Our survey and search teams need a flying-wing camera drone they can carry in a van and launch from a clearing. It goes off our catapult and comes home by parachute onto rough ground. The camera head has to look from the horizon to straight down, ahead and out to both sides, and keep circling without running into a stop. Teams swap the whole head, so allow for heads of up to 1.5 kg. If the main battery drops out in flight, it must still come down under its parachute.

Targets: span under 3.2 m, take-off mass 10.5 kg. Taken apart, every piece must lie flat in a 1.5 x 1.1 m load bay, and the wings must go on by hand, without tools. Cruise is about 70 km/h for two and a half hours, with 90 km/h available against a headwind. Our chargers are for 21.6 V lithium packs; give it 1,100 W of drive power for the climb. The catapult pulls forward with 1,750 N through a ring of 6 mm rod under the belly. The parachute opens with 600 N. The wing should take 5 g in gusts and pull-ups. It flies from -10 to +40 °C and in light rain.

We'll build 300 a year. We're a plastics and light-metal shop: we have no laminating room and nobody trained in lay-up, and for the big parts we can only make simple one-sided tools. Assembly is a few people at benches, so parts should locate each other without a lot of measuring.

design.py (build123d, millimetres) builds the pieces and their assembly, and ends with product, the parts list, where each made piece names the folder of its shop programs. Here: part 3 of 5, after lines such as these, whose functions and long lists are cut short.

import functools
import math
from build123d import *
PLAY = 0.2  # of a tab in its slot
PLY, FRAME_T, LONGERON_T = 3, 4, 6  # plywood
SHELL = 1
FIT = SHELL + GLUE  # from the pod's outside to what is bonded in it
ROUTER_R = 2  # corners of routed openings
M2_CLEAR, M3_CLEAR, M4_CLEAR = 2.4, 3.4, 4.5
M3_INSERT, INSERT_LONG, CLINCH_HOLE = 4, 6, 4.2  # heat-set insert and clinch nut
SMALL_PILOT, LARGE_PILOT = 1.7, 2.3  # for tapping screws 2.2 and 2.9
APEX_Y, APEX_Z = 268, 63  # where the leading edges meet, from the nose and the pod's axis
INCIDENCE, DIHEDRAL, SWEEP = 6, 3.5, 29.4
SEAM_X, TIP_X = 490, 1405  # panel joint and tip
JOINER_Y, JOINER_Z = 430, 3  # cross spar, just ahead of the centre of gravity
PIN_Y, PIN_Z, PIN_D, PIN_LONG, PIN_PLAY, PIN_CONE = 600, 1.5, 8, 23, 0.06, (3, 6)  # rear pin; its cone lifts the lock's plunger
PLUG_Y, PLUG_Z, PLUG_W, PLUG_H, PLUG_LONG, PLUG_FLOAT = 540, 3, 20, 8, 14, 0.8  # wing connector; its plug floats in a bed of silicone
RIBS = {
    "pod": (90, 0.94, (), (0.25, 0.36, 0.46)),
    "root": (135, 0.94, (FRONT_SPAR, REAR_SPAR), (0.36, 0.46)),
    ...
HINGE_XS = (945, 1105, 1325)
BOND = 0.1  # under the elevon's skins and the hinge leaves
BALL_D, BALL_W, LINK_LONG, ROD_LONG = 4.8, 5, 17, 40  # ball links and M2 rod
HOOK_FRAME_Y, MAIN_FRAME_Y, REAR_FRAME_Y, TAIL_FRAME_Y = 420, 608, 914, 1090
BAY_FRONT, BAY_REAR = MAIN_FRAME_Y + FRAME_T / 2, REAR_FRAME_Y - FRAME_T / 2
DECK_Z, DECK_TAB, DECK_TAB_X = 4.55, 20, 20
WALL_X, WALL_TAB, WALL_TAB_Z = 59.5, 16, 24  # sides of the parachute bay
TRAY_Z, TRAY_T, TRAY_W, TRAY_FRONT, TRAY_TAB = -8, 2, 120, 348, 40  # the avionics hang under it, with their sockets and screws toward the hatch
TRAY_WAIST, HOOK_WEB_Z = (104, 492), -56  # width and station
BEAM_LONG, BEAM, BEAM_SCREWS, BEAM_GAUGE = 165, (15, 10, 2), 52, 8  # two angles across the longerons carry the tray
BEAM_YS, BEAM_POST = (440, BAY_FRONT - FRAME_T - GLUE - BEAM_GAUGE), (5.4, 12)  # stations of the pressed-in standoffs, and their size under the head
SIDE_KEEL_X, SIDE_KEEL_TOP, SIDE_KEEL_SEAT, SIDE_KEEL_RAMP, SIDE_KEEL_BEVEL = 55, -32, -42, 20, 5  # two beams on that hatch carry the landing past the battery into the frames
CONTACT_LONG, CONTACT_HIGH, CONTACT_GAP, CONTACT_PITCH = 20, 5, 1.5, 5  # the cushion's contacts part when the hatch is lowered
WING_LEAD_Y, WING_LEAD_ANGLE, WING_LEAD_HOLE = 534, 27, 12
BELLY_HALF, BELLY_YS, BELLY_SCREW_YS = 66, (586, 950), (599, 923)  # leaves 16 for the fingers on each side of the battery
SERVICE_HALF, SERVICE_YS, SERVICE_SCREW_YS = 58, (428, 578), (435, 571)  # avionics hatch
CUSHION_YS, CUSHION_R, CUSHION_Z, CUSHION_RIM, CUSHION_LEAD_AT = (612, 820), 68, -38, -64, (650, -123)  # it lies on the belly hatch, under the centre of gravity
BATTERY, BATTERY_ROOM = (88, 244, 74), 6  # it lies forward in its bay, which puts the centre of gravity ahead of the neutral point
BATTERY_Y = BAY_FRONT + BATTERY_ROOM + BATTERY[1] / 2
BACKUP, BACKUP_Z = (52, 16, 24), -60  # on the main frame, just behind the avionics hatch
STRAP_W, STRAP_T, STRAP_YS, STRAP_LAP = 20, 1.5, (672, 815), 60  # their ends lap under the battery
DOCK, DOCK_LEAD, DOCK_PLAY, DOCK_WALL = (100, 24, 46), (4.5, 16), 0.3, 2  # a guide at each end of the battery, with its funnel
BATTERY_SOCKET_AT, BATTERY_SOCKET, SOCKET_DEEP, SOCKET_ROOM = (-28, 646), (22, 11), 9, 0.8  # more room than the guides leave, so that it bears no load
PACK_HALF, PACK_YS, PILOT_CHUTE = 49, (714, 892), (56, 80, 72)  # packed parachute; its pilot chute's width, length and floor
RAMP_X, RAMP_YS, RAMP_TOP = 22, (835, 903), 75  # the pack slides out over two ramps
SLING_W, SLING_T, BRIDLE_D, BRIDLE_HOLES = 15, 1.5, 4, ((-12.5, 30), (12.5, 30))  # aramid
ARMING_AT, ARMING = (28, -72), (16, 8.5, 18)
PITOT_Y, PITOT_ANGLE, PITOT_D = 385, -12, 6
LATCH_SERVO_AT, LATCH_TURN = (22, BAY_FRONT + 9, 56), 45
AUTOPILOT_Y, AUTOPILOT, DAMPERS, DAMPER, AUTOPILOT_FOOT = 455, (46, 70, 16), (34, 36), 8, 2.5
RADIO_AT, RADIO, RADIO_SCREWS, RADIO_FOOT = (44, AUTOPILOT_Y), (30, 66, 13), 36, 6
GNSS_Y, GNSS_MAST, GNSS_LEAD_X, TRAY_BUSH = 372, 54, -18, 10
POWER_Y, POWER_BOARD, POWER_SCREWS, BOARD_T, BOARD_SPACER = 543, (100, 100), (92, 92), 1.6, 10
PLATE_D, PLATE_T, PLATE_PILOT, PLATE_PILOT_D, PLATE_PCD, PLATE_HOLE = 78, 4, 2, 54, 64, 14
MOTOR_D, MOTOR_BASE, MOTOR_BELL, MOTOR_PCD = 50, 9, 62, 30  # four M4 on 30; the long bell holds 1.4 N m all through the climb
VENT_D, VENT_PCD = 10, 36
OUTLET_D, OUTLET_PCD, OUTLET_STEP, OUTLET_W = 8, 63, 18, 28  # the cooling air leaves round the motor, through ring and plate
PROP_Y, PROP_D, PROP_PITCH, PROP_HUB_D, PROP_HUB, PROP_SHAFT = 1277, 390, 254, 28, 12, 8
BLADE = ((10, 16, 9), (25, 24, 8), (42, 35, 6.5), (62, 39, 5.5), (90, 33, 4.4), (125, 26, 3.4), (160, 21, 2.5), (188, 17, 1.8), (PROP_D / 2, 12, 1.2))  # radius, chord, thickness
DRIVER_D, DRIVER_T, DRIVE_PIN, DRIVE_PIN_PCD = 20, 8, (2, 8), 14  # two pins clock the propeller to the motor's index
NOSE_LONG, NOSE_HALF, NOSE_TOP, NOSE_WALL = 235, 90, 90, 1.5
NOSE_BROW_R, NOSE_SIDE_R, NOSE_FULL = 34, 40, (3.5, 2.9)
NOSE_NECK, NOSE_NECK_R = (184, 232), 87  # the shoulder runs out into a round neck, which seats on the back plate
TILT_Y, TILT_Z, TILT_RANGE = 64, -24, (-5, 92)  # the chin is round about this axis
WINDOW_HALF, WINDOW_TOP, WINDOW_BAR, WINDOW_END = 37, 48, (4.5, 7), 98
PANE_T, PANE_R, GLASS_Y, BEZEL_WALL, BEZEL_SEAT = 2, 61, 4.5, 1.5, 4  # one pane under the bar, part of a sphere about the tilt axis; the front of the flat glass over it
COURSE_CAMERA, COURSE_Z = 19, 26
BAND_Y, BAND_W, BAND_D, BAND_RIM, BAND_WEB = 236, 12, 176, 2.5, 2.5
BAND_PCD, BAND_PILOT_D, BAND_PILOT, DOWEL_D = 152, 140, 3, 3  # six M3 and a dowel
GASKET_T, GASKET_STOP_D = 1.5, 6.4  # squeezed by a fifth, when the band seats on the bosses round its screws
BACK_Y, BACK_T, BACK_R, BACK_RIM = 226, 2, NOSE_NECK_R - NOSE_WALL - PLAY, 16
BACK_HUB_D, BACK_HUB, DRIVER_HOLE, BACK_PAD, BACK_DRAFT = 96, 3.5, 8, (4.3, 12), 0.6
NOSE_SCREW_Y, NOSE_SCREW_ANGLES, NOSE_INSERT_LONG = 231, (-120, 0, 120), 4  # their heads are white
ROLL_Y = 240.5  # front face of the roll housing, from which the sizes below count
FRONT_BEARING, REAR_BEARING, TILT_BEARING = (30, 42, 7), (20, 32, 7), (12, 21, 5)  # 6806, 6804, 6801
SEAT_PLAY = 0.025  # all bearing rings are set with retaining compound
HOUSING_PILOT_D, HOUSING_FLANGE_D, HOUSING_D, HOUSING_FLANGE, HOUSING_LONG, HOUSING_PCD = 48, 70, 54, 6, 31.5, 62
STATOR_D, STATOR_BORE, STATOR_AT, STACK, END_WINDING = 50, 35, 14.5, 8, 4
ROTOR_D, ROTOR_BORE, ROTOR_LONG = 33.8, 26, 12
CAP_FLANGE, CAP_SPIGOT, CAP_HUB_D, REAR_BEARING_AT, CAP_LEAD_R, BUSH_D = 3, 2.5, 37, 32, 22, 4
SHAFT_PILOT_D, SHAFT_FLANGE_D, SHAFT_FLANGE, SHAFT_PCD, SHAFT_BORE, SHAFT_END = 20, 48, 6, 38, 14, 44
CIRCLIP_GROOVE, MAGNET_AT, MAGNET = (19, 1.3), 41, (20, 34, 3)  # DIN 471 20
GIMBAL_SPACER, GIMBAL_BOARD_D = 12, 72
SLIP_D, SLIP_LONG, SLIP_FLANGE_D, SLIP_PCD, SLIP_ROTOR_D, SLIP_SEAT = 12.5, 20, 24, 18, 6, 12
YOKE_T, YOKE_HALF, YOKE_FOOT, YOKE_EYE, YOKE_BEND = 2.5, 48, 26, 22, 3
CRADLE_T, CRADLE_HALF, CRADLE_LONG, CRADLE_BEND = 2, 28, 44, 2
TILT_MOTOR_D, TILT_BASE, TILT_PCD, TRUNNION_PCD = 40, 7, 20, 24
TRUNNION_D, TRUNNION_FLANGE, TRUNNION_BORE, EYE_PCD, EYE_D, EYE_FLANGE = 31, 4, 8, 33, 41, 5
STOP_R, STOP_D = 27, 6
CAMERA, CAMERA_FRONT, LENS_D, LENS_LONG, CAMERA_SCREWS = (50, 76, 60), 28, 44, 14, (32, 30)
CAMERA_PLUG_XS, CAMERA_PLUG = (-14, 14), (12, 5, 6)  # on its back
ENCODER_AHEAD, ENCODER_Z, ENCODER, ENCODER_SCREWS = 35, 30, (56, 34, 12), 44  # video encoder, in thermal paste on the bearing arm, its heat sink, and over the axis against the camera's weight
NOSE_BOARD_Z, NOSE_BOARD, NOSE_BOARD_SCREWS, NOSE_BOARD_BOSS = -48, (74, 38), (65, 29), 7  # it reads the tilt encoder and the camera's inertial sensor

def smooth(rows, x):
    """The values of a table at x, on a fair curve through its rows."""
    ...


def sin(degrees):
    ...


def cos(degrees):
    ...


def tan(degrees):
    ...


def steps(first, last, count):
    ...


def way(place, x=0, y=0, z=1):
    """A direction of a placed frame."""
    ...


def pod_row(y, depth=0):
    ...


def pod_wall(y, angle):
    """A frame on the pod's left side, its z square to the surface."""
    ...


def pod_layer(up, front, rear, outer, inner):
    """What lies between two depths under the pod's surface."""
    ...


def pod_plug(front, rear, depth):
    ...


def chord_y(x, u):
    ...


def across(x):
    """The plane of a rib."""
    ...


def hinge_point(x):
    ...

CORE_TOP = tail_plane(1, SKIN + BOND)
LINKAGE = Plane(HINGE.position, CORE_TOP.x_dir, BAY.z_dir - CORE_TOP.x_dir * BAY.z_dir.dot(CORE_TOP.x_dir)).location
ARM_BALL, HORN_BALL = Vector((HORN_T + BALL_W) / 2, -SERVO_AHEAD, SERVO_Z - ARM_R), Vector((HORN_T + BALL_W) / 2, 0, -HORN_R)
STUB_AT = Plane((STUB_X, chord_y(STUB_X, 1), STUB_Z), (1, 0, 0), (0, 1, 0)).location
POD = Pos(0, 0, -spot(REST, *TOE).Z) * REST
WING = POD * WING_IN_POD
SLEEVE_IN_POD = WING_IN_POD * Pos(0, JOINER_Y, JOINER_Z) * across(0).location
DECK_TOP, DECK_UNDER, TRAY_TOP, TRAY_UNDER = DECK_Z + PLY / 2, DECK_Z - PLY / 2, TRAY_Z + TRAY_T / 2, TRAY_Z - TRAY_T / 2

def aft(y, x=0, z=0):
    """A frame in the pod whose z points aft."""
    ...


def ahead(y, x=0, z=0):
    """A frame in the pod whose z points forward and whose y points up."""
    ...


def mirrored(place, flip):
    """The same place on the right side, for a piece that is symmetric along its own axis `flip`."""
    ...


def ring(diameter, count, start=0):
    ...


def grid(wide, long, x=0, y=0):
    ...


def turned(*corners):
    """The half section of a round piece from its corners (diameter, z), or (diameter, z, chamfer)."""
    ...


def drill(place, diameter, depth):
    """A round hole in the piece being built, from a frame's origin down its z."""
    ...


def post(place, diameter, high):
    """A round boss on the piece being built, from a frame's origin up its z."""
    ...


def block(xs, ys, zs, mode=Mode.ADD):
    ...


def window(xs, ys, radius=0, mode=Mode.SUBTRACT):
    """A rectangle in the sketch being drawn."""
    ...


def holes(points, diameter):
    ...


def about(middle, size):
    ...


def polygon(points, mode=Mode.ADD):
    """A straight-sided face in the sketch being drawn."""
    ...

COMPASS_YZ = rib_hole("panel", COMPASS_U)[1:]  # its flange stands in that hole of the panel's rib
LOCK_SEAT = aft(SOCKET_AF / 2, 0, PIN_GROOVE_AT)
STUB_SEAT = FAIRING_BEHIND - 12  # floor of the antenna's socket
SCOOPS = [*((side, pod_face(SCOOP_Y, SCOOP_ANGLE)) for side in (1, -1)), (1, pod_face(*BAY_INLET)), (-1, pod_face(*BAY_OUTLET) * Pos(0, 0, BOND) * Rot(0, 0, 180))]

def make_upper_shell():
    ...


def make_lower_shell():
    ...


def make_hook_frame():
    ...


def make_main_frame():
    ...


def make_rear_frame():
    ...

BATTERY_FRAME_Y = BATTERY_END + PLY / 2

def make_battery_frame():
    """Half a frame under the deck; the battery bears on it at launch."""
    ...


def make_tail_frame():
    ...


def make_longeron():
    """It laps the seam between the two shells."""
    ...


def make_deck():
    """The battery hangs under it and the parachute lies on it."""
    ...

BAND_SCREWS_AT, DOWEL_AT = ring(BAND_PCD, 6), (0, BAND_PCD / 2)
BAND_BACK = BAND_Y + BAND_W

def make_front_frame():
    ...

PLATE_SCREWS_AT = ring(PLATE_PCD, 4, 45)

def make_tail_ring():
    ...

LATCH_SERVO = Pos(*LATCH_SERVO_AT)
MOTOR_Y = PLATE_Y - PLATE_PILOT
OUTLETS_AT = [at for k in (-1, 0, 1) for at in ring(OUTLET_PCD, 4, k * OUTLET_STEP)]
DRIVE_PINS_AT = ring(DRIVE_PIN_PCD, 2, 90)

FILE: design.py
def make_motor_plate():
    with BuildPart() as plate:
        revolve(turned((PLATE_HOLE, -PLATE_PILOT), (PLATE_PILOT_D, -PLATE_PILOT, 0.5), (PLATE_PILOT_D, 0), (PLATE_D, 0), (PLATE_D, PLATE_T, 1), (PLATE_HOLE, PLATE_T)))
        for points, diameter in ((PLATE_SCREWS_AT, M3_CLEAR), (ring(MOTOR_PCD, 4), M4_CLEAR), (ring(VENT_PCD, 4, 45), VENT_D), (OUTLETS_AT, OUTLET_D)):
            for at in points:
                drill(Pos(*at, PLATE_T), diameter, 10)
    return plate.part


def make_motor_stator():
    """Its base lies on z = 0, the windings hang below."""
    with BuildPart() as stator:
        revolve(turned((10.1, 0), (MOTOR_D, 0, 0.8), (MOTOR_D, -MOTOR_BASE, 1.5), (41, -MOTOR_BASE), (41, -MOTOR_BASE - MOTOR_BELL + 6), (10.1, -MOTOR_BASE - MOTOR_BELL + 6)))
        for at in ring(MOTOR_PCD, 4):
            drill(Pos(*at), 4, 7.5)
        for at in ring(VENT_PCD - 4, 4, 45):
            drill(Pos(*at), 7, MOTOR_BASE + MOTOR_BELL)
    return stator.part


def make_motor_rotor():
    end, shoulder = -MOTOR_BASE - MOTOR_BELL, PROP_Y - DRIVER_T - MOTOR_Y
    tip = shoulder + DRIVER_T + PROP_HUB + 13
    with BuildPart() as rotor:
        revolve(turned((0, end), (MOTOR_D, end, 3), (MOTOR_D, -MOTOR_BASE - 0.8), (42, -MOTOR_BASE - 0.8), (42, end + 4), (10, end + 4), (10, shoulder), (PROP_SHAFT, shoulder), (PROP_SHAFT, tip, 0.8), (0, tip)))
        for at in ring(28, 6):
            drill(Pos(*at, end + 4), 9, 4)
        block((PROP_SHAFT / 2 - 0.6, 6), (-4, 4), (shoulder + 1, shoulder + DRIVER_T - 1), Mode.SUBTRACT)  # flat for the set screw
    return rotor.part


def make_drive_washer():
    with BuildPart() as washer:
        revolve(turned((PROP_SHAFT, 0, 0.3), (DRIVER_D, 0, 0.5), (DRIVER_D, DRIVER_T, 0.5), (PROP_SHAFT, DRIVER_T)))
        drill(Pos(0, 0, DRIVER_T / 2) * across(11).location, 4, 11)
        for at in DRIVE_PINS_AT:
            drill(Pos(*at, DRIVER_T), DRIVE_PIN[0] + 0.05, DRIVER_T)
    return washer.part


def make_propeller():
    """About z, which points aft; the hub lies on z = 0."""
    def section(radius, wide, thick):
        angle = min(math.degrees(math.atan(PROP_PITCH / (2 * math.pi * radius))), radius * 1.1)
        plane = Plane((radius, 0, PROP_HUB / 2), (0, -cos(angle), sin(angle)), (1, 0, 0))
        points = [(wide / 2 * -cos(a), thick / 2 * sin(a) * (1 + 0.35 * cos(a))) for a in range(0, 360, 20)]
        return Wire([Edge.make_spline([plane.from_local_coords(p) for p in points], periodic=True, parameters=list(range(19)))])

    blade = Solid.make_loft([section(r, *smooth(BLADE, r)) for r in steps(BLADE[0][0], BLADE[-1][0], 16)])
    with BuildPart() as propeller:
        post(Pos(), PROP_HUB_D, PROP_HUB)
        with PolarLocations(0, 2):
            add(blade)
        drill(Pos(0, 0, PROP_HUB), PROP_SHAFT + 0.1, PROP_HUB)
        for at in DRIVE_PINS_AT:
            drill(Pos(*at, DRIVE_PIN[1] / 2), DRIVE_PIN[0] + 0.2, DRIVE_PIN[1] / 2)
    return propeller.part


# ================================================================ Nose
def nose_section(y, depth):
    """Square with full corners; round at the neck, and round about the tilt axis at the chin."""
    def corner(radius):
        radius -= depth
        return radius - math.sqrt(max(0, radius**2 - max(0, radius - (y - depth)) ** 2))

    neck = min(1, max(0, (y - NOSE_NECK[0]) / (NOSE_NECK[1] - NOSE_NECK[0])))
    neck = neck**3 * (10 - 15 * neck + 6 * neck**2)
    half, top, bottom = (size + (NOSE_NECK_R - size) * neck - depth - corner(radius) for size, radius in ((NOSE_HALF, NOSE_SIDE_R), (NOSE_TOP, NOSE_BROW_R), (TILT_Y - TILT_Z, TILT_Y)))
    middle = max(0, (top - bottom) / 2 - 1) * max(0, 1 - y / TILT_Y) ** 2
    points = []
    for angle in range(0, 360, 10):
        high, full = (top - middle, NOSE_FULL[0]) if angle < 180 else (bottom + middle, NOSE_FULL[1])
        full += (2 - full) * neck
        reach = (abs(cos(angle)) ** full + abs(sin(angle)) ** full) ** (-1 / full)
        points.append((half * reach * cos(angle), y, middle + high * reach * sin(angle)))
    return Wire([Edge.make_spline(points[9:] + points[:9], periodic=True, parameters=list(range(37)))])


@functools.cache
def nose_body(depth):
    """The neck runs on past the shell's rim."""
    front = [depth + k * k for k in range(9)]
    return Solid.make_loft([nose_section(y, depth) for y in front + steps(front[-1], NOSE_LONG + 21, 32)[1:]])


def globe(radius, mode=Mode.ADD):
    """A ball about the middle of the tilt axis, in the piece being built."""
    with Locations((0, TILT_Y, TILT_Z)):
        Sphere(radius, rotation=(0, -90, 0), mode=mode)


def under_bar(inset, mode=Mode.ADD):
    """The room inside the bezel's walls and under its bar, less so much all round."""
    block(about(0, 2 * (WINDOW_HALF - BEZEL_WALL - inset)), (-5, WINDOW_END - BEZEL_WALL - inset), (-100, WINDOW_BAR[0] - inset), mode)


def window_slot(grow):
    """What the window takes of the nose, seen from the front and drawn aft."""
    half = WINDOW_HALF + grow
    with BuildPart() as slot:
        with BuildSketch(Plane.XZ.offset(5)):
            window((-half, half), (-100, WINDOW_TOP - WINDOW_HALF), mode=Mode.ADD)
            with Locations((0, WINDOW_TOP - WINDOW_HALF)):
                Circle(half)
        extrude(amount=-(5 + WINDOW_END + grow))
        fillet(slot.edges().filter_by(Axis.Z).group_by(Axis.Y)[-1], ROUTER_R)
    return slot.part


def nose_screw(angle, radius):
    return Rot(0, angle, 0) * Plane((0, NOSE_SCREW_Y, -radius), (1, 0, 0), (0, 0, -1)).location


def make_nose_shell():
    with BuildPart() as shell:
        add(nose_body(0))
        add(nose_body(NOSE_WALL), mode=Mode.SUBTRACT)
        split(bisect_by=Plane.XZ.offset(-NOSE_LONG))
        add(window_slot(PLAY), mode=Mode.SUBTRACT)
        for angle in NOSE_SCREW_ANGLES:
            drill(nose_screw(angle, NOSE_NECK_R + 2), M3_CLEAR, 6)
    return shell.part


ARCH_SEAT = GLASS_Y + PANE_T + BOND
COURSE_Y = ARCH_SEAT + 0.2  # front of the course camera's bridge

def make_window_bezel():
    seat = PANE_R - BOND
    with BuildPart() as rebate:
        under_bar(0)
        globe(seat, Mode.SUBTRACT)
    with BuildPart() as bezel:
        add(window_slot(0))
        add(nose_body(0), mode=Mode.INTERSECT)
        block((-50, 50), (ARCH_SEAT + 2, 120), (WINDOW_BAR[1], 100), Mode.SUBTRACT)
        block((-50, 50), (TILT_Y / 2, 120), (2 * TILT_Z, 100), Mode.SUBTRACT)
        globe(seat - 2, Mode.SUBTRACT)
        add(rebate.part, mode=Mode.SUBTRACT)
        under_bar(BEZEL_SEAT, Mode.SUBTRACT)
        extrude(Plane.XZ.offset(1) * arch_outline(0), -(1 + ARCH_SEAT), mode=Mode.SUBTRACT)
        extrude(Plane.XZ * arch_outline(BEZEL_SEAT / 2), -20, mode=Mode.SUBTRACT)
        block(about(0, 63), (COURSE_Y, COURSE_Y + 1.8), about(COURSE_Z, 8))  # bridge for the course camera
        post(aft(COURSE_Y, 0, COURSE_Z), 19, 5)
        drill(ahead(COURSE_Y, 0, COURSE_Z), 14.2, 6)
    return bezel.part


def arch_outline(inset):
    half, arch = WINDOW_HALF - BEZEL_WALL - inset, WINDOW_TOP - WINDOW_HALF
    with BuildSketch() as outline:
        with Locations((0, arch)):
            Circle(half)
        window((-50, 50), (arch, -50))
        window((-half, half), (WINDOW_BAR[1] + inset, arch), mode=Mode.ADD)
    return outline.sketch


def make_arch_glass():
    with BuildPart() as glass:
        extrude(arch_outline(1), PANE_T)
    return glass.part


def make_window_pane():
    """A strip cut from a polished dome. The lens looks square through it at any tilt, and its focus takes up the dome's 0.18 dioptres."""
    with BuildPart() as glass:
        globe(PANE_R + PANE_T)
        globe(PANE_R, Mode.SUBTRACT)
        under_bar(1, Mode.INTERSECT)
    return glass.part


def make_course_camera():
    """The lens looks along z."""
    with BuildPart() as camera:
        block(about(0, COURSE_CAMERA), about(0, COURSE_CAMERA), (-16, -5))
        post(Pos(0, 0, -5), 14, 4.5)
    return camera.part


SHAFT_SCREWS_AT = ring(SHAFT_PCD, 4, 45)
NOSE_BOARD_SCREWS_AT = grid(*NOSE_BOARD_SCREWS, 0, NOSE_BOARD_Z)


BACK_STEP = NOSE_LONG - BACK_Y  # the shoulder on which its mould parts
NOSE_INSERTS_AT = [aft(BACK_Y).inverse() * nose_screw(angle, BACK_R) for angle in NOSE_SCREW_ANGLES]


def back_plate_moulding():
    """z = 0 on its front, z aft; the rim runs inside the band as a labyrinth."""
    def drafted(diameter, over):
        return diameter + 2 * over * tan(BACK_DRAFT)

    seat, rim, bore = 2 * BACK_R, BAND_D - 2 * BAND_RIM - 3, SHAFT_PILOT_D + 0.2
    with BuildPart() as plate:
        revolve(turned((bore, 0), (drafted(seat, -BACK_STEP), 0, 0.6), (seat, BACK_STEP), (rim, BACK_STEP), (drafted(rim, BACK_STEP - BACK_RIM), BACK_RIM), (rim - 2.6, BACK_RIM),
                       (drafted(rim - 2.6, BACK_T - BACK_RIM), BACK_T, 0.6), (BACK_HUB_D + 9, BACK_T), (BACK_HUB_D, BACK_HUB), (drafted(bore, BACK_HUB), BACK_HUB)))
        for at in NOSE_INSERTS_AT:
            with BuildSketch(Plane(at.position, x_dir=way(at), z_dir=(0, 0, 1)).offset(BACK_T / 2 - at.position.Z)):
                window((-BACK_PAD[0], -1), about(0, BACK_PAD[1]), 1, Mode.ADD)
            extrude(amount=BACK_STEP - BACK_T / 2, taper=BACK_DRAFT)
        for x, z in SHAFT_SCREWS_AT:
            drill(Pos(x, -z, BACK_HUB), M3_CLEAR, BACK_HUB)
        with BuildSketch():
            with Locations([(x, -z) for x, z in NOSE_BOARD_SCREWS_AT]):
                Circle(3)
        extrude(amount=-NOSE_BOARD_BOSS, taper=2 * BACK_DRAFT)
        for x, z in NOSE_BOARD_SCREWS_AT:
            drill(Pos(x, -z, BACK_HUB), LARGE_PILOT, BACK_HUB + NOSE_BOARD_BOSS)
        drill(Pos(0, -BAND_PCD / 2, BACK_T), DRIVER_HOLE, BACK_T)  # turned over each of the band's screws in turn
    return plate.part


def make_back_plate():
    with BuildPart() as plate:
        add(back_plate_moulding())
        for at in NOSE_INSERTS_AT:
            drill(at, M3_INSERT, BACK_PAD[0] + 1)
    return plate.part


def make_nose_board():
    """Its parts side, z up, faces forward."""
    with BuildPart() as board:
        with BuildSketch():
            RectangleRounded(*NOSE_BOARD, 3)
            holes(grid(*NOSE_BOARD_SCREWS), 3.2)
        extrude(amount=BOARD_T)
    return board.part


# ================================================================ Roll unit; z points aft
HOUSING_FLANGE_AT = BAND_BACK - ROLL_Y
TIE_SCREWS_AT, HOUSING_SCREWS_AT = ring(HOUSING_PCD, 4, 45), ring(HOUSING_PCD, 4)
SHAFT_FACE = BACK_Y + BACK_HUB - ROLL_Y
GIMBAL_BOARD_Y = ROLL_Y + HOUSING_LONG + CAP_FLANGE + GIMBAL_SPACER


def make_band():
    web, lip = BAND_W - BAND_WEB, BAND_W + BAND_PILOT
    with BuildPart() as band:
        revolve(turned((BAND_D - 2 * BAND_RIM, 0, 0.5), (BAND_D, 0, 0.4), (BAND_D, BAND_W), (BAND_PILOT_D, BAND_W), (BAND_PILOT_D, lip, 0.5), (BAND_PILOT_D - 5, lip), (BAND_PILOT_D - 5, BAND_W), (HOUSING_PILOT_D, BAND_W, 0.3), (HOUSING_PILOT_D, web), (BAND_D - 2 * BAND_RIM, web)))
        for points, diameter in ((BAND_SCREWS_AT + HOUSING_SCREWS_AT, M3_CLEAR), ([(DOWEL_AT[0], -DOWEL_AT[1])], DOWEL_D + 0.2)):
            for at in points:
                drill(Pos(*at, BAND_W), diameter, BAND_WEB)
    return band.part


def make_band_gasket():
    with BuildPart() as gasket:
        with BuildSketch():
            Circle(BAND_D / 2 - 0.2)
            Circle(BAND_PILOT_D / 2 + 0.5, mode=Mode.SUBTRACT)
            holes(BAND_SCREWS_AT, GASKET_STOP_D + 0.6)
            holes([DOWEL_AT], DOWEL_D + 1)
        extrude(amount=GASKET_T / 2, both=True)
    return gasket.part


def make_roll_housing():
    seat, wide = FRONT_BEARING[1] + SEAT_PLAY, FRONT_BEARING[2]
    pilot, flange, bore = HOUSING_PILOT_D - 0.05, (HOUSING_FLANGE_AT, HOUSING_FLANGE_AT + HOUSING_FLANGE), STATOR_D + 0.05
    with BuildPart() as housing:
        revolve(turned((seat, 0, 0.4), (pilot, 0, 0.5), (pilot, flange[0]), (HOUSING_FLANGE_D, flange[0], 0.3), (HOUSING_FLANGE_D, flange[1], 0.3), (HOUSING_D, flange[1]), (HOUSING_D, HOUSING_LONG, 0.3),
                       (bore, HOUSING_LONG, 0.5), (bore, STATOR_AT), (STATOR_D - 2, STATOR_AT), (STATOR_D - 2, wide + 2), (seat - 3, wide + 2), (seat - 3, wide), (seat, wide)))
        for at in TIE_SCREWS_AT + HOUSING_SCREWS_AT:
            drill(Pos(*at, flange[1]), 3, HOUSING_FLANGE)
    return housing.part


def make_roll_cap():
    """z = 0 where it seats on the housing."""
    seat, wide = REAR_BEARING[1] + SEAT_PLAY, REAR_BEARING[2]
    floor = REAR_BEARING_AT - HOUSING_LONG
    with BuildPart() as cap:
        revolve(turned((seat - 3, -CAP_SPIGOT), (STATOR_D, -CAP_SPIGOT, 0.5), (STATOR_D, 0), (HOUSING_FLANGE_D, 0, 0.3), (HOUSING_FLANGE_D, CAP_FLANGE, 0.3), (CAP_HUB_D, CAP_FLANGE), (CAP_HUB_D, floor + wide, 0.3), (seat, floor + wide, 0.4), (seat, floor), (seat - 3, floor)))
        for at in TIE_SCREWS_AT:
            drill(Pos(*at, CAP_FLANGE), M3_CLEAR, CAP_FLANGE)
        drill(Pos(0, -CAP_LEAD_R, CAP_FLANGE), BUSH_D, 6)
    return cap.part


def cable_bush(hole, bore, long, collar):
    """The collar lies on z = 0."""
    with BuildPart() as bush:
        revolve(turned((bore, -long), (hole - 0.05, -long, 0.2), (hole - 0.05, 0), (hole + 2, 0), (hole + 2, collar, 0.3), (bore, collar, 0.3)))
    return bush.part


ROTOR_AT = STATOR_AT + (STACK - ROTOR_LONG) / 2
CIRCLIP_AT = REAR_BEARING_AT + REAR_BEARING[2]


def make_roll_shaft():
    front, rear, rotor, (groove, wide) = FRONT_BEARING[0] - SEAT_PLAY, REAR_BEARING[0] - SEAT_PLAY, ROTOR_BORE - 0.04, CIRCLIP_GROOVE
    nose, back = SHAFT_FACE - BACK_HUB - YOKE_T, SHAFT_FACE + SHAFT_FLANGE
    with BuildPart() as shaft:
        revolve(turned((SHAFT_BORE, nose, 0.5), (SHAFT_PILOT_D, nose, 0.5), (SHAFT_PILOT_D, SHAFT_FACE), (SHAFT_FLANGE_D, SHAFT_FACE, 0.3), (SHAFT_FLANGE_D, back, 0.3), (front + 3, back), (front + 3, 0), (front, 0), (front, ROTOR_AT, 0.5),
                       (rotor, ROTOR_AT), (rotor, ROTOR_AT + ROTOR_LONG, 0.5), (rear, ROTOR_AT + ROTOR_LONG), (rear, CIRCLIP_AT), (groove, CIRCLIP_AT), (groove, CIRCLIP_AT + wide), (rear, CIRCLIP_AT + wide), (rear, SHAFT_END, 0.5),
                       (SLIP_ROTOR_D, SHAFT_END, 0.3), (SLIP_ROTOR_D, SHAFT_END - SLIP_SEAT), (SHAFT_BORE, SHAFT_END - SLIP_SEAT - (SHAFT_BORE - SLIP_ROTOR_D) / 2 / tan(59))))
        for at in SHAFT_SCREWS_AT:
            drill(Pos(*at, back), 3, SHAFT_FLANGE)
    return shaft.part


def bearing_ring(size, outer):
    bore, outside, wide = size
    section = (outside - bore) / 2
    with BuildPart() as race:
        if outer:
            revolve(turned((bore + 0.64 * section + 0.1, 0.5), (outside - 0.64 * section, 0.5), (outside - 0.64 * section, 0), (outside, 0, 0.3), (outside, wide, 0.3), (outside - 0.64 * section, wide), (outside - 0.64 * section, wide - 0.5), (bore + 0.64 * section + 0.1, wide - 0.5)))
        else:
            revolve(turned((bore, 0, 0.3), (bore + 0.64 * section, 0), (bore + 0.64 * section, wide), (bore, wide, 0.3)))
    return race.part


def make_roll_stator():
    coil, low, high = (STATOR_BORE + 2.6, STATOR_D - 3.2), -END_WINDING, STACK + END_WINDING
    with BuildPart() as stator:
        revolve(turned((STATOR_BORE, 0), (coil[0], 0), (coil[0], low, 1.2), (coil[1], low, 1.2), (coil[1], 0), (STATOR_D, 0), (STATOR_D, STACK), (coil[1], STACK), (coil[1], high, 1.2), (coil[0], high, 1.2), (coil[0], STACK), (STATOR_BORE, STACK)))
        with Locations((0, 0, STACK / 2)), PolarLocations(STATOR_BORE / 2, 18):
            Box(2.4, 1.2, STACK, mode=Mode.SUBTRACT)
    return stator.part


def make_circlip():
    with BuildPart() as clip:
        with BuildSketch():
            with Locations((0, -0.4)):
                Circle(CIRCLIP_GROOVE[0] / 2 + 2.2)
            window((-4.5, 4.5), (9, 13.3), 1.5, Mode.ADD)
            Circle(CIRCLIP_GROOVE[0] / 2, mode=Mode.SUBTRACT)
            window((-0.6, 0.6), (0, 15))
            holes([(-2.6, 11.4), (2.6, 11.4)], 2)
        extrude(amount=1.2)
    return clip.part


SLIP_SCREWS_AT = ring(SLIP_PCD, 2)


def make_slip_ring_body():
    """The flange lies on z = 0."""
    with BuildPart() as body:
        revolve(turned((SLIP_ROTOR_D + 0.1, 0), (SLIP_FLANGE_D, 0), (SLIP_FLANGE_D, 1.5), (SLIP_D, 1.5), (SLIP_D, SLIP_LONG, 0.5), (0, SLIP_LONG), (0, 12.1), (SLIP_ROTOR_D + 0.1, 12.1)))
        for at in SLIP_SCREWS_AT:
            drill(Pos(*at, 1.5), M2_CLEAR, 1.5)
    return body.part


def make_slip_ring_rotor():
    with BuildPart() as rotor:
        post(Pos(0, 0, -12), SLIP_ROTOR_D - 0.05, 24)
    return rotor.part


def make_gimbal_board():
    """Its parts side, z up, faces aft."""
    with BuildPart() as board:
        with BuildSketch():
            Circle(GIMBAL_BOARD_D / 2)
            holes([(0, 0)], SLIP_ROTOR_D + 2)
            holes(TIE_SCREWS_AT, 3.2)
            holes(SLIP_SCREWS_AT, 2.2)
        extrude(amount=BOARD_T)
    return board.part


# ================================================================ Camera yoke and cradle
YOKE_REACH = BACK_Y - TILT_Y
TILT_SCREWS_AT, TRUNNION_SCREWS_AT, EYE_SCREWS_AT = ring(TILT_PCD, 4, 45), ring(TRUNNION_PCD, 2), ring(EYE_PCD, 3, 90)
ENCODER_SCREWS_AT = [(ENCODER_AHEAD + side * ENCODER_SCREWS / 2, ENCODER_Z) for side in (1, -1)]
STOP_ANGLE = 135  # of the stop pin from straight ahead, up and over, with the camera level


def yoke_side(motor):
    """A yoke arm from the side, from the end of its bend: x forward of the back plate, y up."""
    def stop(angle):
        return (YOKE_REACH + STOP_R * cos(angle), TILT_Z + STOP_R * sin(angle))

    start = YOKE_T + YOKE_BEND
    with BuildSketch() as side:
        with Locations((YOKE_REACH, TILT_Z)):
            Circle(YOKE_EYE + 12 * motor)
        polygon([(start, -YOKE_FOOT), (start + 20, -YOKE_FOOT), (YOKE_REACH, TILT_Z - YOKE_EYE + 2), (YOKE_REACH, TILT_Z + YOKE_EYE - 2), (start + 20, YOKE_FOOT), (start, YOKE_FOOT)])
        if not motor:
            window((start, 2 * ENCODER_AHEAD - start), about(ENCODER_Z, ENCODER[1] + 2), 3, Mode.ADD)
            holes(ENCODER_SCREWS_AT, M3_CLEAR)
        for x, diameter in ((42, 28), (76, 26), (108, 22)):
            holes([(x, TILT_Z * (x - 25) / (YOKE_REACH - 25))], diameter)
        with Locations((YOKE_REACH, TILT_Z)):
            if motor:
                holes(TILT_SCREWS_AT, M3_CLEAR)
                holes([(0, 0)], 9)
            else:
                holes(EYE_SCREWS_AT, M3_CLEAR)
                holes([(0, 0)], TILT_BEARING[1] + 4.2)
        if motor:
            first, last = STOP_ANGLE - TILT_RANGE[0] + 1, STOP_ANGLE - TILT_RANGE[1] - 1
            SlotArc(Edge.make_three_point_arc(stop(first), stop((first + last) / 2), stop(last)), STOP_D + 0.8, mode=Mode.SUBTRACT)
    return side.sketch


def yoke_foot(side):
    """An arm's foot from the front, up to its bend."""
    with BuildSketch() as foot:
        window((side * 0.5, side * (YOKE_HALF - YOKE_BEND)), (-YOKE_FOOT, YOKE_FOOT), mode=Mode.ADD)
        holes([(0, 0)], SHAFT_PILOT_D + 0.2)
        holes(SHAFT_SCREWS_AT, M3_CLEAR)
    return foot.sketch


def flange_plane(x):
    """The plane of a flange bent up from z = 0: x up the flange, y along the bend."""
    return Plane((x, 0, 0), (0, 0, 1), (-1, 0, 0))


def sheet_bend(x, side, thick, radius, wide):
    """A quarter bend from a base on z = 0 into a flange whose inner face is at x."""
    with BuildPart() as bend:
        with BuildSketch(Plane.XZ):
            with Locations((x - side * radius, radius + thick)):
                Circle(radius + thick)
                Circle(radius, mode=Mode.SUBTRACT)
                Rectangle(20, 20, align=(Align.MIN if side > 0 else Align.MAX, Align.MAX), mode=Mode.INTERSECT)
        extrude(amount=wide / 2, both=True)
    return bend.part


def yoke_arm(side):
    with BuildPart() as arm:
        extrude(yoke_foot(side), YOKE_T)
        add(sheet_bend(side * YOKE_HALF, side, YOKE_T, YOKE_BEND, 2 * YOKE_FOOT))
        extrude(flange_plane(side * (YOKE_HALF + YOKE_T / 2)) * yoke_side(side > 0), YOKE_T / 2, both=True)
    return arm.part


def make_motor_arm():
    return yoke_arm(1)


def make_bearing_arm():
    return yoke_arm(-1)


CRADLE_AXIS = CRADLE_T + CAMERA[2] / 2  # of the tilt axis, over the cradle's underside
CRADLE_OUT = CRADLE_HALF + CRADLE_T
STOP_AT = (STOP_R * sin(STOP_ANGLE), -STOP_R * cos(STOP_ANGLE))  # up and aft of the tilt axis


def cradle_side(motor):
    """x up from the underside, y aft."""
    with BuildSketch() as side:
        window((CRADLE_T + CRADLE_BEND, CRADLE_AXIS), about(0, CRADLE_LONG), mode=Mode.ADD)
        with Locations((CRADLE_AXIS, 0)):
            Circle(CRADLE_LONG / 2)
            if motor:
                with Locations((STOP_AT[0] / 2, STOP_AT[1] / 2)):
                    SlotCenterToCenter(STOP_R, 14, rotation=STOP_ANGLE - 90)
                holes(TILT_SCREWS_AT, M3_CLEAR)
                holes([STOP_AT], CLINCH_HOLE)
            else:
                holes(TILT_SCREWS_AT, 6)  # for the driver
                holes(TRUNNION_SCREWS_AT, CLINCH_HOLE)
                holes([(0, 0)], TRUNNION_BORE + 2.2)
    return side.sketch


def cradle_base():
    with BuildSketch() as base:
        Rectangle(2 * (CRADLE_HALF - CRADLE_BEND), CRADLE_LONG)
        holes(grid(*CAMERA_SCREWS), M2_CLEAR)
        holes([(0, 0)], 24)
    return base.sketch


def make_cradle():
    with BuildPart() as cradle:
        extrude(cradle_base(), CRADLE_T)
        for side in (1, -1):
            add(sheet_bend(side * CRADLE_HALF, side, CRADLE_T, CRADLE_BEND, CRADLE_LONG))
            extrude(flange_plane(side * (CRADLE_HALF + CRADLE_T / 2)) * cradle_side(side > 0), CRADLE_T / 2, both=True)
    return cradle.part


TILT_MOTOR_LONG = YOKE_HALF - CRADLE_OUT


def make_tilt_stator():
    """Its base lies on z = 0."""
    with BuildPart() as stator:
        revolve(turned((6, 0), (TILT_MOTOR_D, 0, 0.5), (TILT_MOTOR_D, TILT_BASE - 0.5), (32, TILT_BASE - 0.5), (32, TILT_MOTOR_LONG - 5.5), (6, TILT_MOTOR_LONG - 5.5)))
        for at in TILT_SCREWS_AT:
            drill(Pos(*at, 5), 3, 5)
    return stator.part


def make_tilt_rotor():
    with BuildPart() as rotor:
        revolve(turned((0, 1), (5.94, 1), (5.94, TILT_MOTOR_LONG - 5.4), (33, TILT_MOTOR_LONG - 5.4), (33, TILT_BASE), (TILT_MOTOR_D, TILT_BASE), (TILT_MOTOR_D, TILT_MOTOR_LONG, 1), (0, TILT_MOTOR_LONG)))
        for at in TILT_SCREWS_AT:
            drill(Pos(*at, TILT_MOTOR_LONG), 3, 4.8)
    return rotor.part


TILT_BEARING_AT = TILT_MOTOR_LONG + YOKE_T - 3  # from the cradle's side
TRUNNION_LONG = TILT_BEARING_AT + TILT_BEARING[2] + 1


def make_trunnion():
    """z = 0 on the cradle's side, z outward."""
    journal = TILT_BEARING[0] - SEAT_PLAY
    with BuildPart() as trunnion:
        revolve(turned((TRUNNION_BORE, -1.8, 0.3), (TRUNNION_BORE + 2, -1.8), (TRUNNION_BORE + 2, 0), (TRUNNION_D, 0, 0.3), (TRUNNION_D, TRUNNION_FLANGE, 0.3), (journal + 2.4, TRUNNION_FLANGE), (journal + 2.4, TILT_BEARING_AT), (journal, TILT_BEARING_AT), (journal, TRUNNION_LONG, 0.5), (TRUNNION_BORE, TRUNNION_LONG, 0.5)))
        for at in TRUNNION_SCREWS_AT:
            drill(Pos(*at, TRUNNION_FLANGE), M3_CLEAR, TRUNNION_FLANGE)
    return trunnion.part


def make_bearing_eye():
    """z = 0 on the outside of the yoke arm, z outward."""
    seat, wide = TILT_BEARING[1] + SEAT_PLAY, TILT_BEARING[2]
    with BuildPart() as eye:
        revolve(turned((seat, -3, 0.4), (TILT_BEARING[1] + 4, -3, 0.4), (TILT_BEARING[1] + 4, 0), (EYE_D, 0, 0.3), (EYE_D, EYE_FLANGE, 0.5), (seat - 2.6, EYE_FLANGE, 0.3), (seat - 2.6, wide - 3), (seat, wide - 3)))
        for at in EYE_SCREWS_AT:
            drill(Pos(*at, EYE_FLANGE), 3, EYE_FLANGE)
    return eye.part


def make_stop_pin():
    with BuildPart() as pin:
        revolve(turned((0, -3.5), (3, -3.5), (3, 0), (STOP_D, 0), (STOP_D, TILT_MOTOR_LONG + YOKE_T + 1, 0.5), (0, TILT_MOTOR_LONG + YOKE_T + 1)))
    return pin.part


def make_camera():
    """About the tilt axis; the lens looks along -y."""
    wide, long, high = CAMERA
    with BuildPart() as camera:
        block(about(0, wide), (-CAMERA_FRONT, long - CAMERA_FRONT), about(0, high))
        chamfer(camera.edges().filter_by(Axis.Y), 3)
        post(ahead(-CAMERA_FRONT), LENS_D, LENS_LONG)
        drill(ahead(-CAMERA_FRONT - LENS_LONG), LENS_D - 6, 2)
        for x in CAMERA_PLUG_XS:
            block(about(x, CAMERA_PLUG[0]), (0, long - CAMERA_FRONT + CAMERA_PLUG[1]), about(0, CAMERA_PLUG[2]))
        for at in grid(*CAMERA_SCREWS):
            drill(Pos(*at, 5 - high / 2), 2, 5)
    return camera.part


# ================================================================ Battery, recovery gear and avionics
def unit_case(size, screws=(), radius=3, plug=None, foot=0):
    """A bought unit standing on z = 0, with sockets on top; its M3 holes are tapped from underneath, or counterbored from above down to a foot."""
    wide, long, high = size
    with BuildPart() as case:
        with BuildSketch():
            RectangleRounded(wide, long, radius)
        extrude(amount=high)
        for at in screws:
            if foot:
                drill(Pos(*at, high), M3_CLEAR, high)
                drill(Pos(*at, high), 6.5, high - foot)
            else:
                drill(Pos(*at, 6), 3, 6)
        for at in plug or ():
            block(about(at[0], 10), about(at[1], 5), (high, high + 4))
    return case.part


def pair(apart, along="y"):
    return [(0, side * apart / 2) if along == "y" else (side * apart / 2, 0) for side in (1, -1)]


def make_battery():
    """Its top lies on z = 0."""
    wide, long, high = BATTERY
    x, y = BATTERY_SOCKET_AT[0], BATTERY_SOCKET_AT[1] - BATTERY_Y
    with BuildPart() as pack:
        block(about(0, wide), about(0, long), (-high, 0))
        fillet(pack.edges().filter_by(Axis.Y).group_by(Axis.Z)[0], 11)
        block(about(x, BATTERY_SOCKET[0] + 2 * SOCKET_ROOM), about(y, BATTERY_SOCKET[1] + 2 * SOCKET_ROOM), (-SOCKET_DEEP, 0), Mode.SUBTRACT)
        chamfer(pack.faces().sort_by(Axis.Z)[-1].edges(), 1.5)
        handle = [strap - BATTERY_Y + side * (STRAP_W / 2 + 2) for strap, side in zip(STRAP_YS, (1, -1))]  # a webbing handle lies flat between the straps
        block(about(0, STRAP_W), handle, (-high - STRAP_T, -high))
        block(about(0, STRAP_W), (handle[0] + 15, handle[1] - 15), (-high - 0.5, -high), Mode.SUBTRACT)
    return pack.part


def make_battery_strap():
    wide, _, high = BATTERY
    with BuildPart() as strap:
        with BuildSketch(Plane.XZ):
            for grow, mode in ((STRAP_T, Mode.ADD), (0, Mode.SUBTRACT)):
                with BuildSketch(mode=mode):
                    window(about(0, wide + 2 * grow), (-high - grow, PLY + grow), mode=Mode.ADD)
                    fillet(vertices().group_by(Axis.Y)[0], 11 + grow)
            window(about(0, STRAP_LAP), (-high - 2 * STRAP_T, -high - STRAP_T / 2), mode=Mode.ADD)
        extrude(amount=STRAP_W / 2, both=True)
    return strap.part


def make_battery_guide():
    """y = 0 on its frame, z = 0 under the deck; it leads the battery onto the socket, and takes its push at launch."""
    (wide, long, high), (flare, run) = DOCK, DOCK_LEAD
    with BuildPart() as guide:
        block(about(0, wide), (0, long), (-high, 0))
        for z, grow in ((0, 0), (run - high, 0), (-high, flare)):
            with BuildSketch(Plane.XY.offset(z)):
                window(about(0, BATTERY[0] + 2 * (DOCK_PLAY + grow)), (BATTERY_ROOM - DOCK_PLAY - BOND - grow, 2 * long), mode=Mode.ADD)
        loft(ruled=True, mode=Mode.SUBTRACT)
        block(about(0, wide - 44), (0, long), (-high, -12), Mode.SUBTRACT)
        for side in (1, -1):  # pockets behind the straight faces, between the deck's flange and the funnel
            block((side * (BATTERY[0] / 2 + DOCK_PLAY + DOCK_WALL), side * wide), (DOCK_WALL, long), (run - high, -DOCK_WALL), Mode.SUBTRACT)
            block((side * (wide / 2 - 22 + DOCK_WALL), side * BATTERY[0] / 2), (0, BATTERY_ROOM - DOCK_PLAY - BOND - DOCK_WALL), (run - high, -DOCK_WALL), Mode.SUBTRACT)
    return guide.part


def make_battery_socket():
    """The flange lies on z = 0; the contacts point down into the battery."""
    wide, long = BATTERY_SOCKET
    with BuildPart() as socket:
        block(about(0, wide), about(0, long), (-PLY - SOCKET_DEEP + 2, 10))
        chamfer(socket.faces().sort_by(Axis.Z)[0].edges(), 1.5)
        for at in pair(10, "x"):
            post(Pos(*at, -PLY - SOCKET_DEEP), 4.5, 2)
        block(about(0, wide + 14), about(0, long + 5), (0, 2))
    return socket.part


PILOT_YS = (PACK_YS[1] - 8 - PILOT_CHUTE[1], PACK_YS[1] - 8)
RAMP_FOOT, RAMP_HEAD = Vector(0, RAMP_YS[0], DECK_TOP + 1.7), Vector(0, RAMP_YS[1], RAMP_TOP + 0.15)


def make_parachute():
    with BuildPart() as pack:
        add(pod_plug(PACK_YS[0] - 1, PACK_YS[1] + 1, FIT + 0.5))
        block(about(0, 2 * PACK_HALF), PACK_YS, (DECK_TOP, 100), Mode.INTERSECT)
        block(about(0, PILOT_CHUTE[0] + 1), (PILOT_YS[0] - 0.5, BAY_REAR), (PILOT_CHUTE[2], 100), Mode.SUBTRACT)
        block((-60, 60), about(STRAP_YS[1], STRAP_W + 2), (0, DECK_TOP + STRAP_T + 0.2), Mode.SUBTRACT)
        split(bisect_by=Plane(RAMP_FOOT, z_dir=Vector(1, 0, 0).cross(RAMP_HEAD - RAMP_FOOT)), keep=Keep.TOP)
    return pack.part


def make_pilot_chute():
    with BuildPart() as pack:
        add(pod_plug(PILOT_YS[0] - 1, PILOT_YS[1] + 1, FIT + 0.5))
        block(about(0, PILOT_CHUTE[0]), PILOT_YS, (PILOT_CHUTE[2], 100), Mode.INTERSECT)
    return pack.part


def make_cushion():
    """Folded in its own streamlined cover, which bursts along a seam when it fills."""
    (front, rear), taper = CUSHION_YS, 50
    nose, tail = (pod_row(y)[2] + CUSHION_Z - 1 for y in CUSHION_YS)
    with BuildPart() as pack:
        with BuildSketch(Plane.XY.offset(CUSHION_Z)):
            with BuildLine():
                Polyline((nose, front), (0, front), (0, rear), (tail, rear))
                Line((CUSHION_R, front + taper), (CUSHION_R, rear - taper))
                TangentArc((CUSHION_R, front + taper), (nose, front), tangent=(0, -1))
                TangentArc((CUSHION_R, rear - taper), (tail, rear), tangent=(0, 1))
            make_face()
        revolve(axis=Axis((0, 0, CUSHION_Z), (0, 1, 0)))
        split(bisect_by=Plane.XY.offset(CUSHION_RIM), keep=Keep.BOTTOM)
        add(pod_layer(-1, front - 5, rear + 5, -BOND, 50), mode=Mode.SUBTRACT)
    return pack.part


CONTACTS_AT = [(0, k * CONTACT_PITCH) for k in (-1, 0, 1)]
CONTACT_WIDE = 2 * (SIDE_KEEL_X - DOCK[0] / 2 - BOND)


def make_cushion_plug():
    """It stands on z = 0; its spring pins are drawn pressed in by half of their 2 mm."""
    with BuildPart() as plug:
        block(about(0, LONGERON_T), about(0, CONTACT_LONG), (0, CONTACT_HIGH))
        for at in CONTACTS_AT:
            post(Pos(*at, CONTACT_HIGH), 1.5, CONTACT_GAP + 0.2)
    return plug.part


def make_cushion_socket():
    """Its pads look down, from just inside z = 0."""
    with BuildPart() as socket:
        block(about(0, CONTACT_WIDE), about(0, CONTACT_LONG), (0, CONTACT_HIGH))
        for at in CONTACTS_AT:
            drill(Pos(*at, 0.2), 4, 0.2)
    return socket.part


def make_arming_socket():
    wide, long, high = ARMING
    with BuildPart() as socket:
        block(about(0, wide), about(0, long), (0, high))
        block(about(0, wide - 2), about(0, long - 2), (0, 8), Mode.SUBTRACT)
    return socket.part


def make_arming_plug():
    wide, long, _ = ARMING
    with BuildPart() as plug:
        block(about(0, wide), about(0, long), (-16, 0))
        fillet(plug.edges().filter_by(Axis.Y).group_by(Axis.Z)[0], 4)
        block(about(0, wide - 1.96), about(0, long - 1.96), (0, 7.8))
    return plug.part


def make_pitot():
    """z = 0 on the pod's wall; the head points along -x."""
    with BuildPart() as pitot:
        with BuildLine(Plane.XZ) as path:
            FilletPolyline((0, -12), (0, 36), (-80, 36), radius=12)
        with BuildSketch(Plane.XY.offset(-12)):
            Circle(PITOT_D / 2)
            Circle(PITOT_D / 2 - 1.5, mode=Mode.SUBTRACT)
        sweep(path=path.line)
        revolve(turned((PITOT_D - 1, 0.15), (16, 0.15), (16, 1.5), (8, 8), (PITOT_D - 1, 8)))
    return pitot.part


def make_gnss_mast():
    with BuildPart() as mast:
        add(unit_case((16, 40, 7), pair(28)))
        revolve(turned((0, 7), (6, 7), (6, GNSS_MAST), (50, GNSS_MAST, 2), (50, GNSS_MAST + 14, 4), (0, GNSS_MAST + 14)))
    return mast.part


def make_damper():
    with BuildPart() as damper:
        revolve(turned((3, 0), (DAMPER, 0), (DAMPER, 2), (DAMPER - 1.5, DAMPER / 2), (DAMPER, DAMPER - 2), (DAMPER, DAMPER), (3, DAMPER), (3, DAMPER + 5), (0, DAMPER + 5), (0, 4), (3, 4)))
    return damper.part


POWER_SCREWS_AT = grid(*POWER_SCREWS)


def make_power_board():
    with BuildPart() as board:
        with BuildSketch():
            RectangleRounded(*POWER_BOARD, 3)
            holes(POWER_SCREWS_AT, 3.2)
        extrude(amount=BOARD_T)
    return board.part


RADIOS_AT = [(side * RADIO_AT[0], RADIO_AT[1]) for side in (1, -1)]
DAMPERS_AT = grid(*DAMPERS, 0, AUTOPILOT_Y)
RADIO_SCREWS_AT = [(x + i, y + j) for x, y in RADIOS_AT for i, j in pair(RADIO_SCREWS)]
GNSS_SCREWS_AT = [(0, GNSS_Y + y) for _, y in pair(28)]
STANDOFFS_AT = [(x, POWER_Y + y) for x, y in POWER_SCREWS_AT]
TRAY_SCREWS_AT = [(x, y) for y in BEAM_YS for x, _ in pair(BEAM_SCREWS, "x")]


def make_avionics_tray():
    """The radios' heat sink: they lie on it in thermal paste, and the bay's air passes on both its sides. It slides into the pod from the front."""
    shoulder = BAY_FRONT - FRAME_T - 0.5
    with BuildPart() as tray:
        with BuildSketch():
            window(about(0, TRAY_W), (TRAY_FRONT, TRAY_WAIST[1]), 6, Mode.ADD)
            window(about(0, TRAY_WAIST[0]), (GNSS_Y, shoulder), 2, Mode.ADD)
            window(about(0, TRAY_TAB), (shoulder - 5, BAY_FRONT - 0.5), 2, Mode.ADD)
            holes(GNSS_SCREWS_AT + STANDOFFS_AT + TRAY_SCREWS_AT, M3_CLEAR)
            holes(RADIO_SCREWS_AT + DAMPERS_AT, CLINCH_HOLE)
            holes([(GNSS_LEAD_X, GNSS_Y)], TRAY_BUSH)
            window((-34, 34), about(POWER_Y, 76), 10)
        extrude(amount=TRAY_T / 2, both=True)
    return tray.part


def make_tray_beam():
    """Its heel lies on the x axis; its wide leg is bonded on both longerons."""
    wide, high, wall = BEAM
    with BuildPart() as beam:
        with BuildSketch(Plane.YZ):
            polygon([(0, 0), (0, high), (wall, high), (wall, wall), (wide, wall), (wide, 0)])
        extrude(amount=BEAM_LONG / 2, both=True)
        for x, _ in pair(BEAM_SCREWS, "x"):
            drill(Pos(x, BEAM_GAUGE, wall), BEAM_POST[0], wall)
    return beam.part


def make_beam_standoff():
    """It stands on z = 0; its knurl bites into the beam, and the tray's weight hangs on its head."""
    (d, long), grip = BEAM_POST, BEAM_POST[1] - BEAM[2]
    with BuildPart() as piece:
        revolve(turned((3, 0), (d - 0.1, 0), (d - 0.1, grip), (d + 0.08, grip), (d + 0.08, long), (d + 1.6, long), (d + 1.6, long + 0.8), (3, long + 0.8)))
    return piece.part


# ================================================================ Standard parts
def screw(thread, long, head, high, key, crown=0):
    """Head on z = 0, shank down; crown is the diameter of a rounded head's top."""
    top = [(head, 0.15 * high), (0.9 * head, 0.42 * high), (0.7 * head, 0.75 * high), (crown, high)] if crown else [(head, high, 0.08 * thread)]
    with BuildPart() as piece:
        revolve(turned((0, -long), (thread, -long, 0.12 * thread), (thread, 0), (head, 0), *top, (0, high)))
        with BuildSketch(Plane.XY.offset(high)):
            RegularPolygon(key / 2, 6, major_radius=False)
        extrude(amount=-0.55 * high, mode=Mode.SUBTRACT)
    return piece.part


@functools.cache
def cap_screw(thread, long):  # ISO 4762
    return screw(thread, long, *{2: (3.8, 2, 1.5), 3: (5.5, 3, 2.5), 4: (7, 4, 3)}[thread])


@functools.cache
def button_screw(thread, long):  # ISO 7380
    return screw(thread, long, *{3: (5.7, 1.65, 2, 2.5), 4: (7.6, 2.2, 2.5, 3.2)}[thread])


@functools.cache
def tapping_screw(thread, long):
    head, high = {2.2: (4.2, 1.83), 2.9: (5.5, 2.41)}[thread]
    with BuildPart() as piece:
        revolve(turned((0, -long), (0.2 * thread, -long), (thread, 0.8 * thread - long), (thread, 0), (head, 0), (head, 0.58 * high), (0.66 * head, high), (0, high)))
        with Locations((0, 0, high)), PolarLocations(0, 2, angular_range=180):
            Box(0.55 * head, 0.13 * head, high, mode=Mode.SUBTRACT)
    return piece.part


def countersunk_screw(thread, long):
    """The top of its head lies on z = 0."""
    with BuildPart() as piece:
        revolve(turned((0, -long), (0.1 * thread, -long), (thread, 1.2 * thread - long), (thread, -thread / 2), (2 * thread, 0), (0, 0)))
        with PolarLocations(0, 2, angular_range=180):
            Box(thread, 0.25 * thread, 0.7 * thread, mode=Mode.SUBTRACT)
    return piece.part


def set_screw(thread, long):  # ISO 4026
    with BuildPart() as piece:
        revolve(turned((0, -long), (thread, -long, 0.12 * thread), (thread, 0), (0, 0)))
        with BuildSketch():
            RegularPolygon(thread / 4, 6, major_radius=False)
        extrude(amount=-thread / 2, mode=Mode.SUBTRACT)
    return piece.part


@functools.cache
def nut(thread, locking=False):  # ISO 4032, ISO 10511
    flats, high, whole = {2: (4, 1.6, 0), 4: (7, 3.2, 5), 8: (13, 6.8, 9.2)}[thread]
    with BuildPart() as piece:
        with BuildSketch():
            RegularPolygon(flats / 2, 6, major_radius=False)
        extrude(amount=high)
        if locking:
            revolve(turned((0, high), (0.94 * flats, high), (0.8 * flats, whole), (0, whole)))
        drill(Pos(0, 0, 10), thread, 10)
    return piece.part


def rod(diameter, long, lead=0.3):
    with BuildPart() as piece:
        revolve(turned((0, 0), (diameter, 0, lead), (diameter, long, lead), (0, long)))
    return piece.part

def make_pushrod():
    with BuildPart() as piece:
        revolve(turned((0, -ROD_LONG), (2, -ROD_LONG, 0.24), (2, 0), (0, 0)))
    return piece.part


def make_insert(long=INSERT_LONG):
    with BuildPart() as insert:
        revolve(turned((3, 0), (M3_INSERT, 0), (M3_INSERT, -long), (3, -long)))
    return insert.part


def make_clinch_nut():
    with BuildPart() as piece:
        revolve(turned((3, -0.9), (4.2, -0.9), (4.2, 0), (6.3, 0), (6.3, 1.5), (3, 1.5)))
    return piece.part


def make_grommet():
    """z = 0 under its flange; its cone is pushed through the wall."""
    bore, flange, barb, grip = 8, WING_LEAD_HOLE + 4, WING_LEAD_HOLE + 1.2, SHELL + 0.2
    with BuildPart() as grommet:
        revolve(turned((bore, 2), (flange, 2), (flange, 0), (WING_LEAD_HOLE, 0), (WING_LEAD_HOLE, -grip), (barb, -grip), (WING_LEAD_HOLE - 0.5, -grip - 2), (bore, -grip - 2)))
        fillet(grommet.faces().sort_by(Axis.Z)[-1].edges(), 0.8)
    return grommet.part


def make_standoff():
    with BuildPart() as piece:
        with BuildSketch():
            RegularPolygon(2.75, 6, major_radius=False)
            holes([(0, 0)], 3)
        extrude(amount=BOARD_SPACER)
    return piece.part


# ================================================================ Places
def both(places, piece, flip, right=None):
    """Copies on the left wing, then those on the right; `flip` is the piece's own axis of symmetry."""
    places = [WING * place for place in (places if isinstance(places, list) else [places])]
    return [place * piece for place in places] + [mirrored(place, flip) * (right or piece) for place in places]


def on_right(place, piece):
    """A piece of the other hand, on the right wing."""
    return mirrored(WING * place, "x") * piece


def rib_at(name):
    return across(RIBS[name][0]).location


def in_pod(places, piece):
    return [POD * place * piece for place in places]


OVER = Rot(180, 0, 0)
SPAR_LINE = Pos(0, JOINER_Y, JOINER_Z)
BRACE_AT = Pos(0, APEX_Y, APEX_Z) * Rot(-INCIDENCE, 0, 0) * Pos(0, JOINER_Y, JOINER_Z / cos(DIHEDRAL))
PIN_AT = Plane((SEAM_X, PIN_Y, PIN_Z), (0, 1, 0), (-1, 0, 0)).location
PLUG_AT = Pos(0, PLUG_Y, PLUG_Z) * across(SEAM_X).location
LOCK_AT, COMPASS_AT = PIN_AT * LOCK_SEAT, Pos(0, *COMPASS_YZ) * across(SEAM_X).location
TIP_AT = Pos(TIP_X, chord_y(TIP_X, 0), 0)
JACK_AT = STUB_AT * Pos(0, 0, STUB_SEAT)
HINGES_AT = [Plane(hinge_point(x), CORE_TOP.x_dir, CORE_TOP.z_dir).location for x in HINGE_XS]
BALLS_AT = [LINKAGE * Plane(a, b - a, (1, 0, 0)).location for a, b in ((ARM_BALL, HORN_BALL), (HORN_BALL, ARM_BALL))]
ROD_AT = BALLS_AT[0] * across(((HORN_BALL - ARM_BALL).length + ROD_LONG) / 2).location
LATCH_ARM = LATCH_SERVO * Rot(0, 0, 90 + LATCH_TURN / 2)
PITOT_AT = pod_wall(PITOT_Y, PITOT_ANGLE)
TILT = Pos(0, TILT_Y, TILT_Z)


def roll(z=0, x=0, y=0):
    """A frame in the roll unit."""
    return aft(ROLL_Y) * Pos(x, y, z)


def sideways(x, out, forward=0, up=0):
    """A frame by the tilt axis whose z points along x, to the side `out`."""
    return TILT * Plane((x, -forward, up), (0, 0, 1), (out, 0, 0)).location


def under_tray(x, y, drop=0):
    """A frame for what hangs under the avionics tray."""
    return Pos(x, y, TRAY_UNDER - drop) * Rot(0, 180, 0)


def with_mirror(place):
    return [place, mirrored(place, "y")]


YOKE_OUT = YOKE_HALF + YOKE_T
BACKUP_Y = BAY_FRONT - FRAME_T - BOND - BACKUP[1] / 2
POWER_BOARD_AT = under_tray(0, POWER_Y, BOARD_SPACER)
NOSE_BOARD_AT = ahead(BACK_Y - NOSE_BOARD_BOSS, 0, NOSE_BOARD_Z)
SLING_AT = SLEEVE_IN_POD * Pos(0, 0, WALL_X - PLY / 2 - 1.5 - SLING_W)
SCOOPS_AT, GROMMET_AT = [place if side > 0 else mirrored(place, "y") for side, place in SCOOPS], pod_wall(WING_LEAD_Y, WING_LEAD_ANGLE)
BAY_SCOOPS_AT = SCOOPS_AT[2:]
HATCH_SCREW_YS = BELLY_SCREW_YS + SERVICE_SCREW_YS
CUSHION_PLUG_AT = Pos(-SIDE_KEEL_X, BAY_FRONT + 1 + CONTACT_LONG / 2, SIDE_KEEL_SEAT + BOND / 2)
CUSHION_SOCKET_AT = CUSHION_PLUG_AT * Pos(0, 0, CONTACT_HIGH + CONTACT_GAP)


if __name__ == "__main__":
    assembly = Compound(children=[
        POD * make_lower_shell(),  # Lower shell-1
        POD * make_upper_shell(),  # Upper shell-1
        POD * make_front_frame(),  # Front frame-1
        POD * ahead(HOOK_FRAME_Y) * make_hook_frame(),  # Hook frame-1
        POD * ahead(MAIN_FRAME_Y) * make_main_frame(),  # Main frame-1
        POD * ahead(REAR_FRAME_Y) * make_rear_frame(),  # Rear frame-1
        POD * ahead(BATTERY_FRAME_Y) * make_battery_frame(),  # Battery frame-1
        POD * ahead(TAIL_FRAME_Y) * make_tail_frame(),  # Tail frame-1
        POD * make_tail_ring(),  # Tail ring-1
        *in_pod([Pos(), Rot(0, 180, 0)], make_longeron()),  # Longeron
        POD * Pos(0, 0, DECK_Z) * make_deck(),  # Deck-1
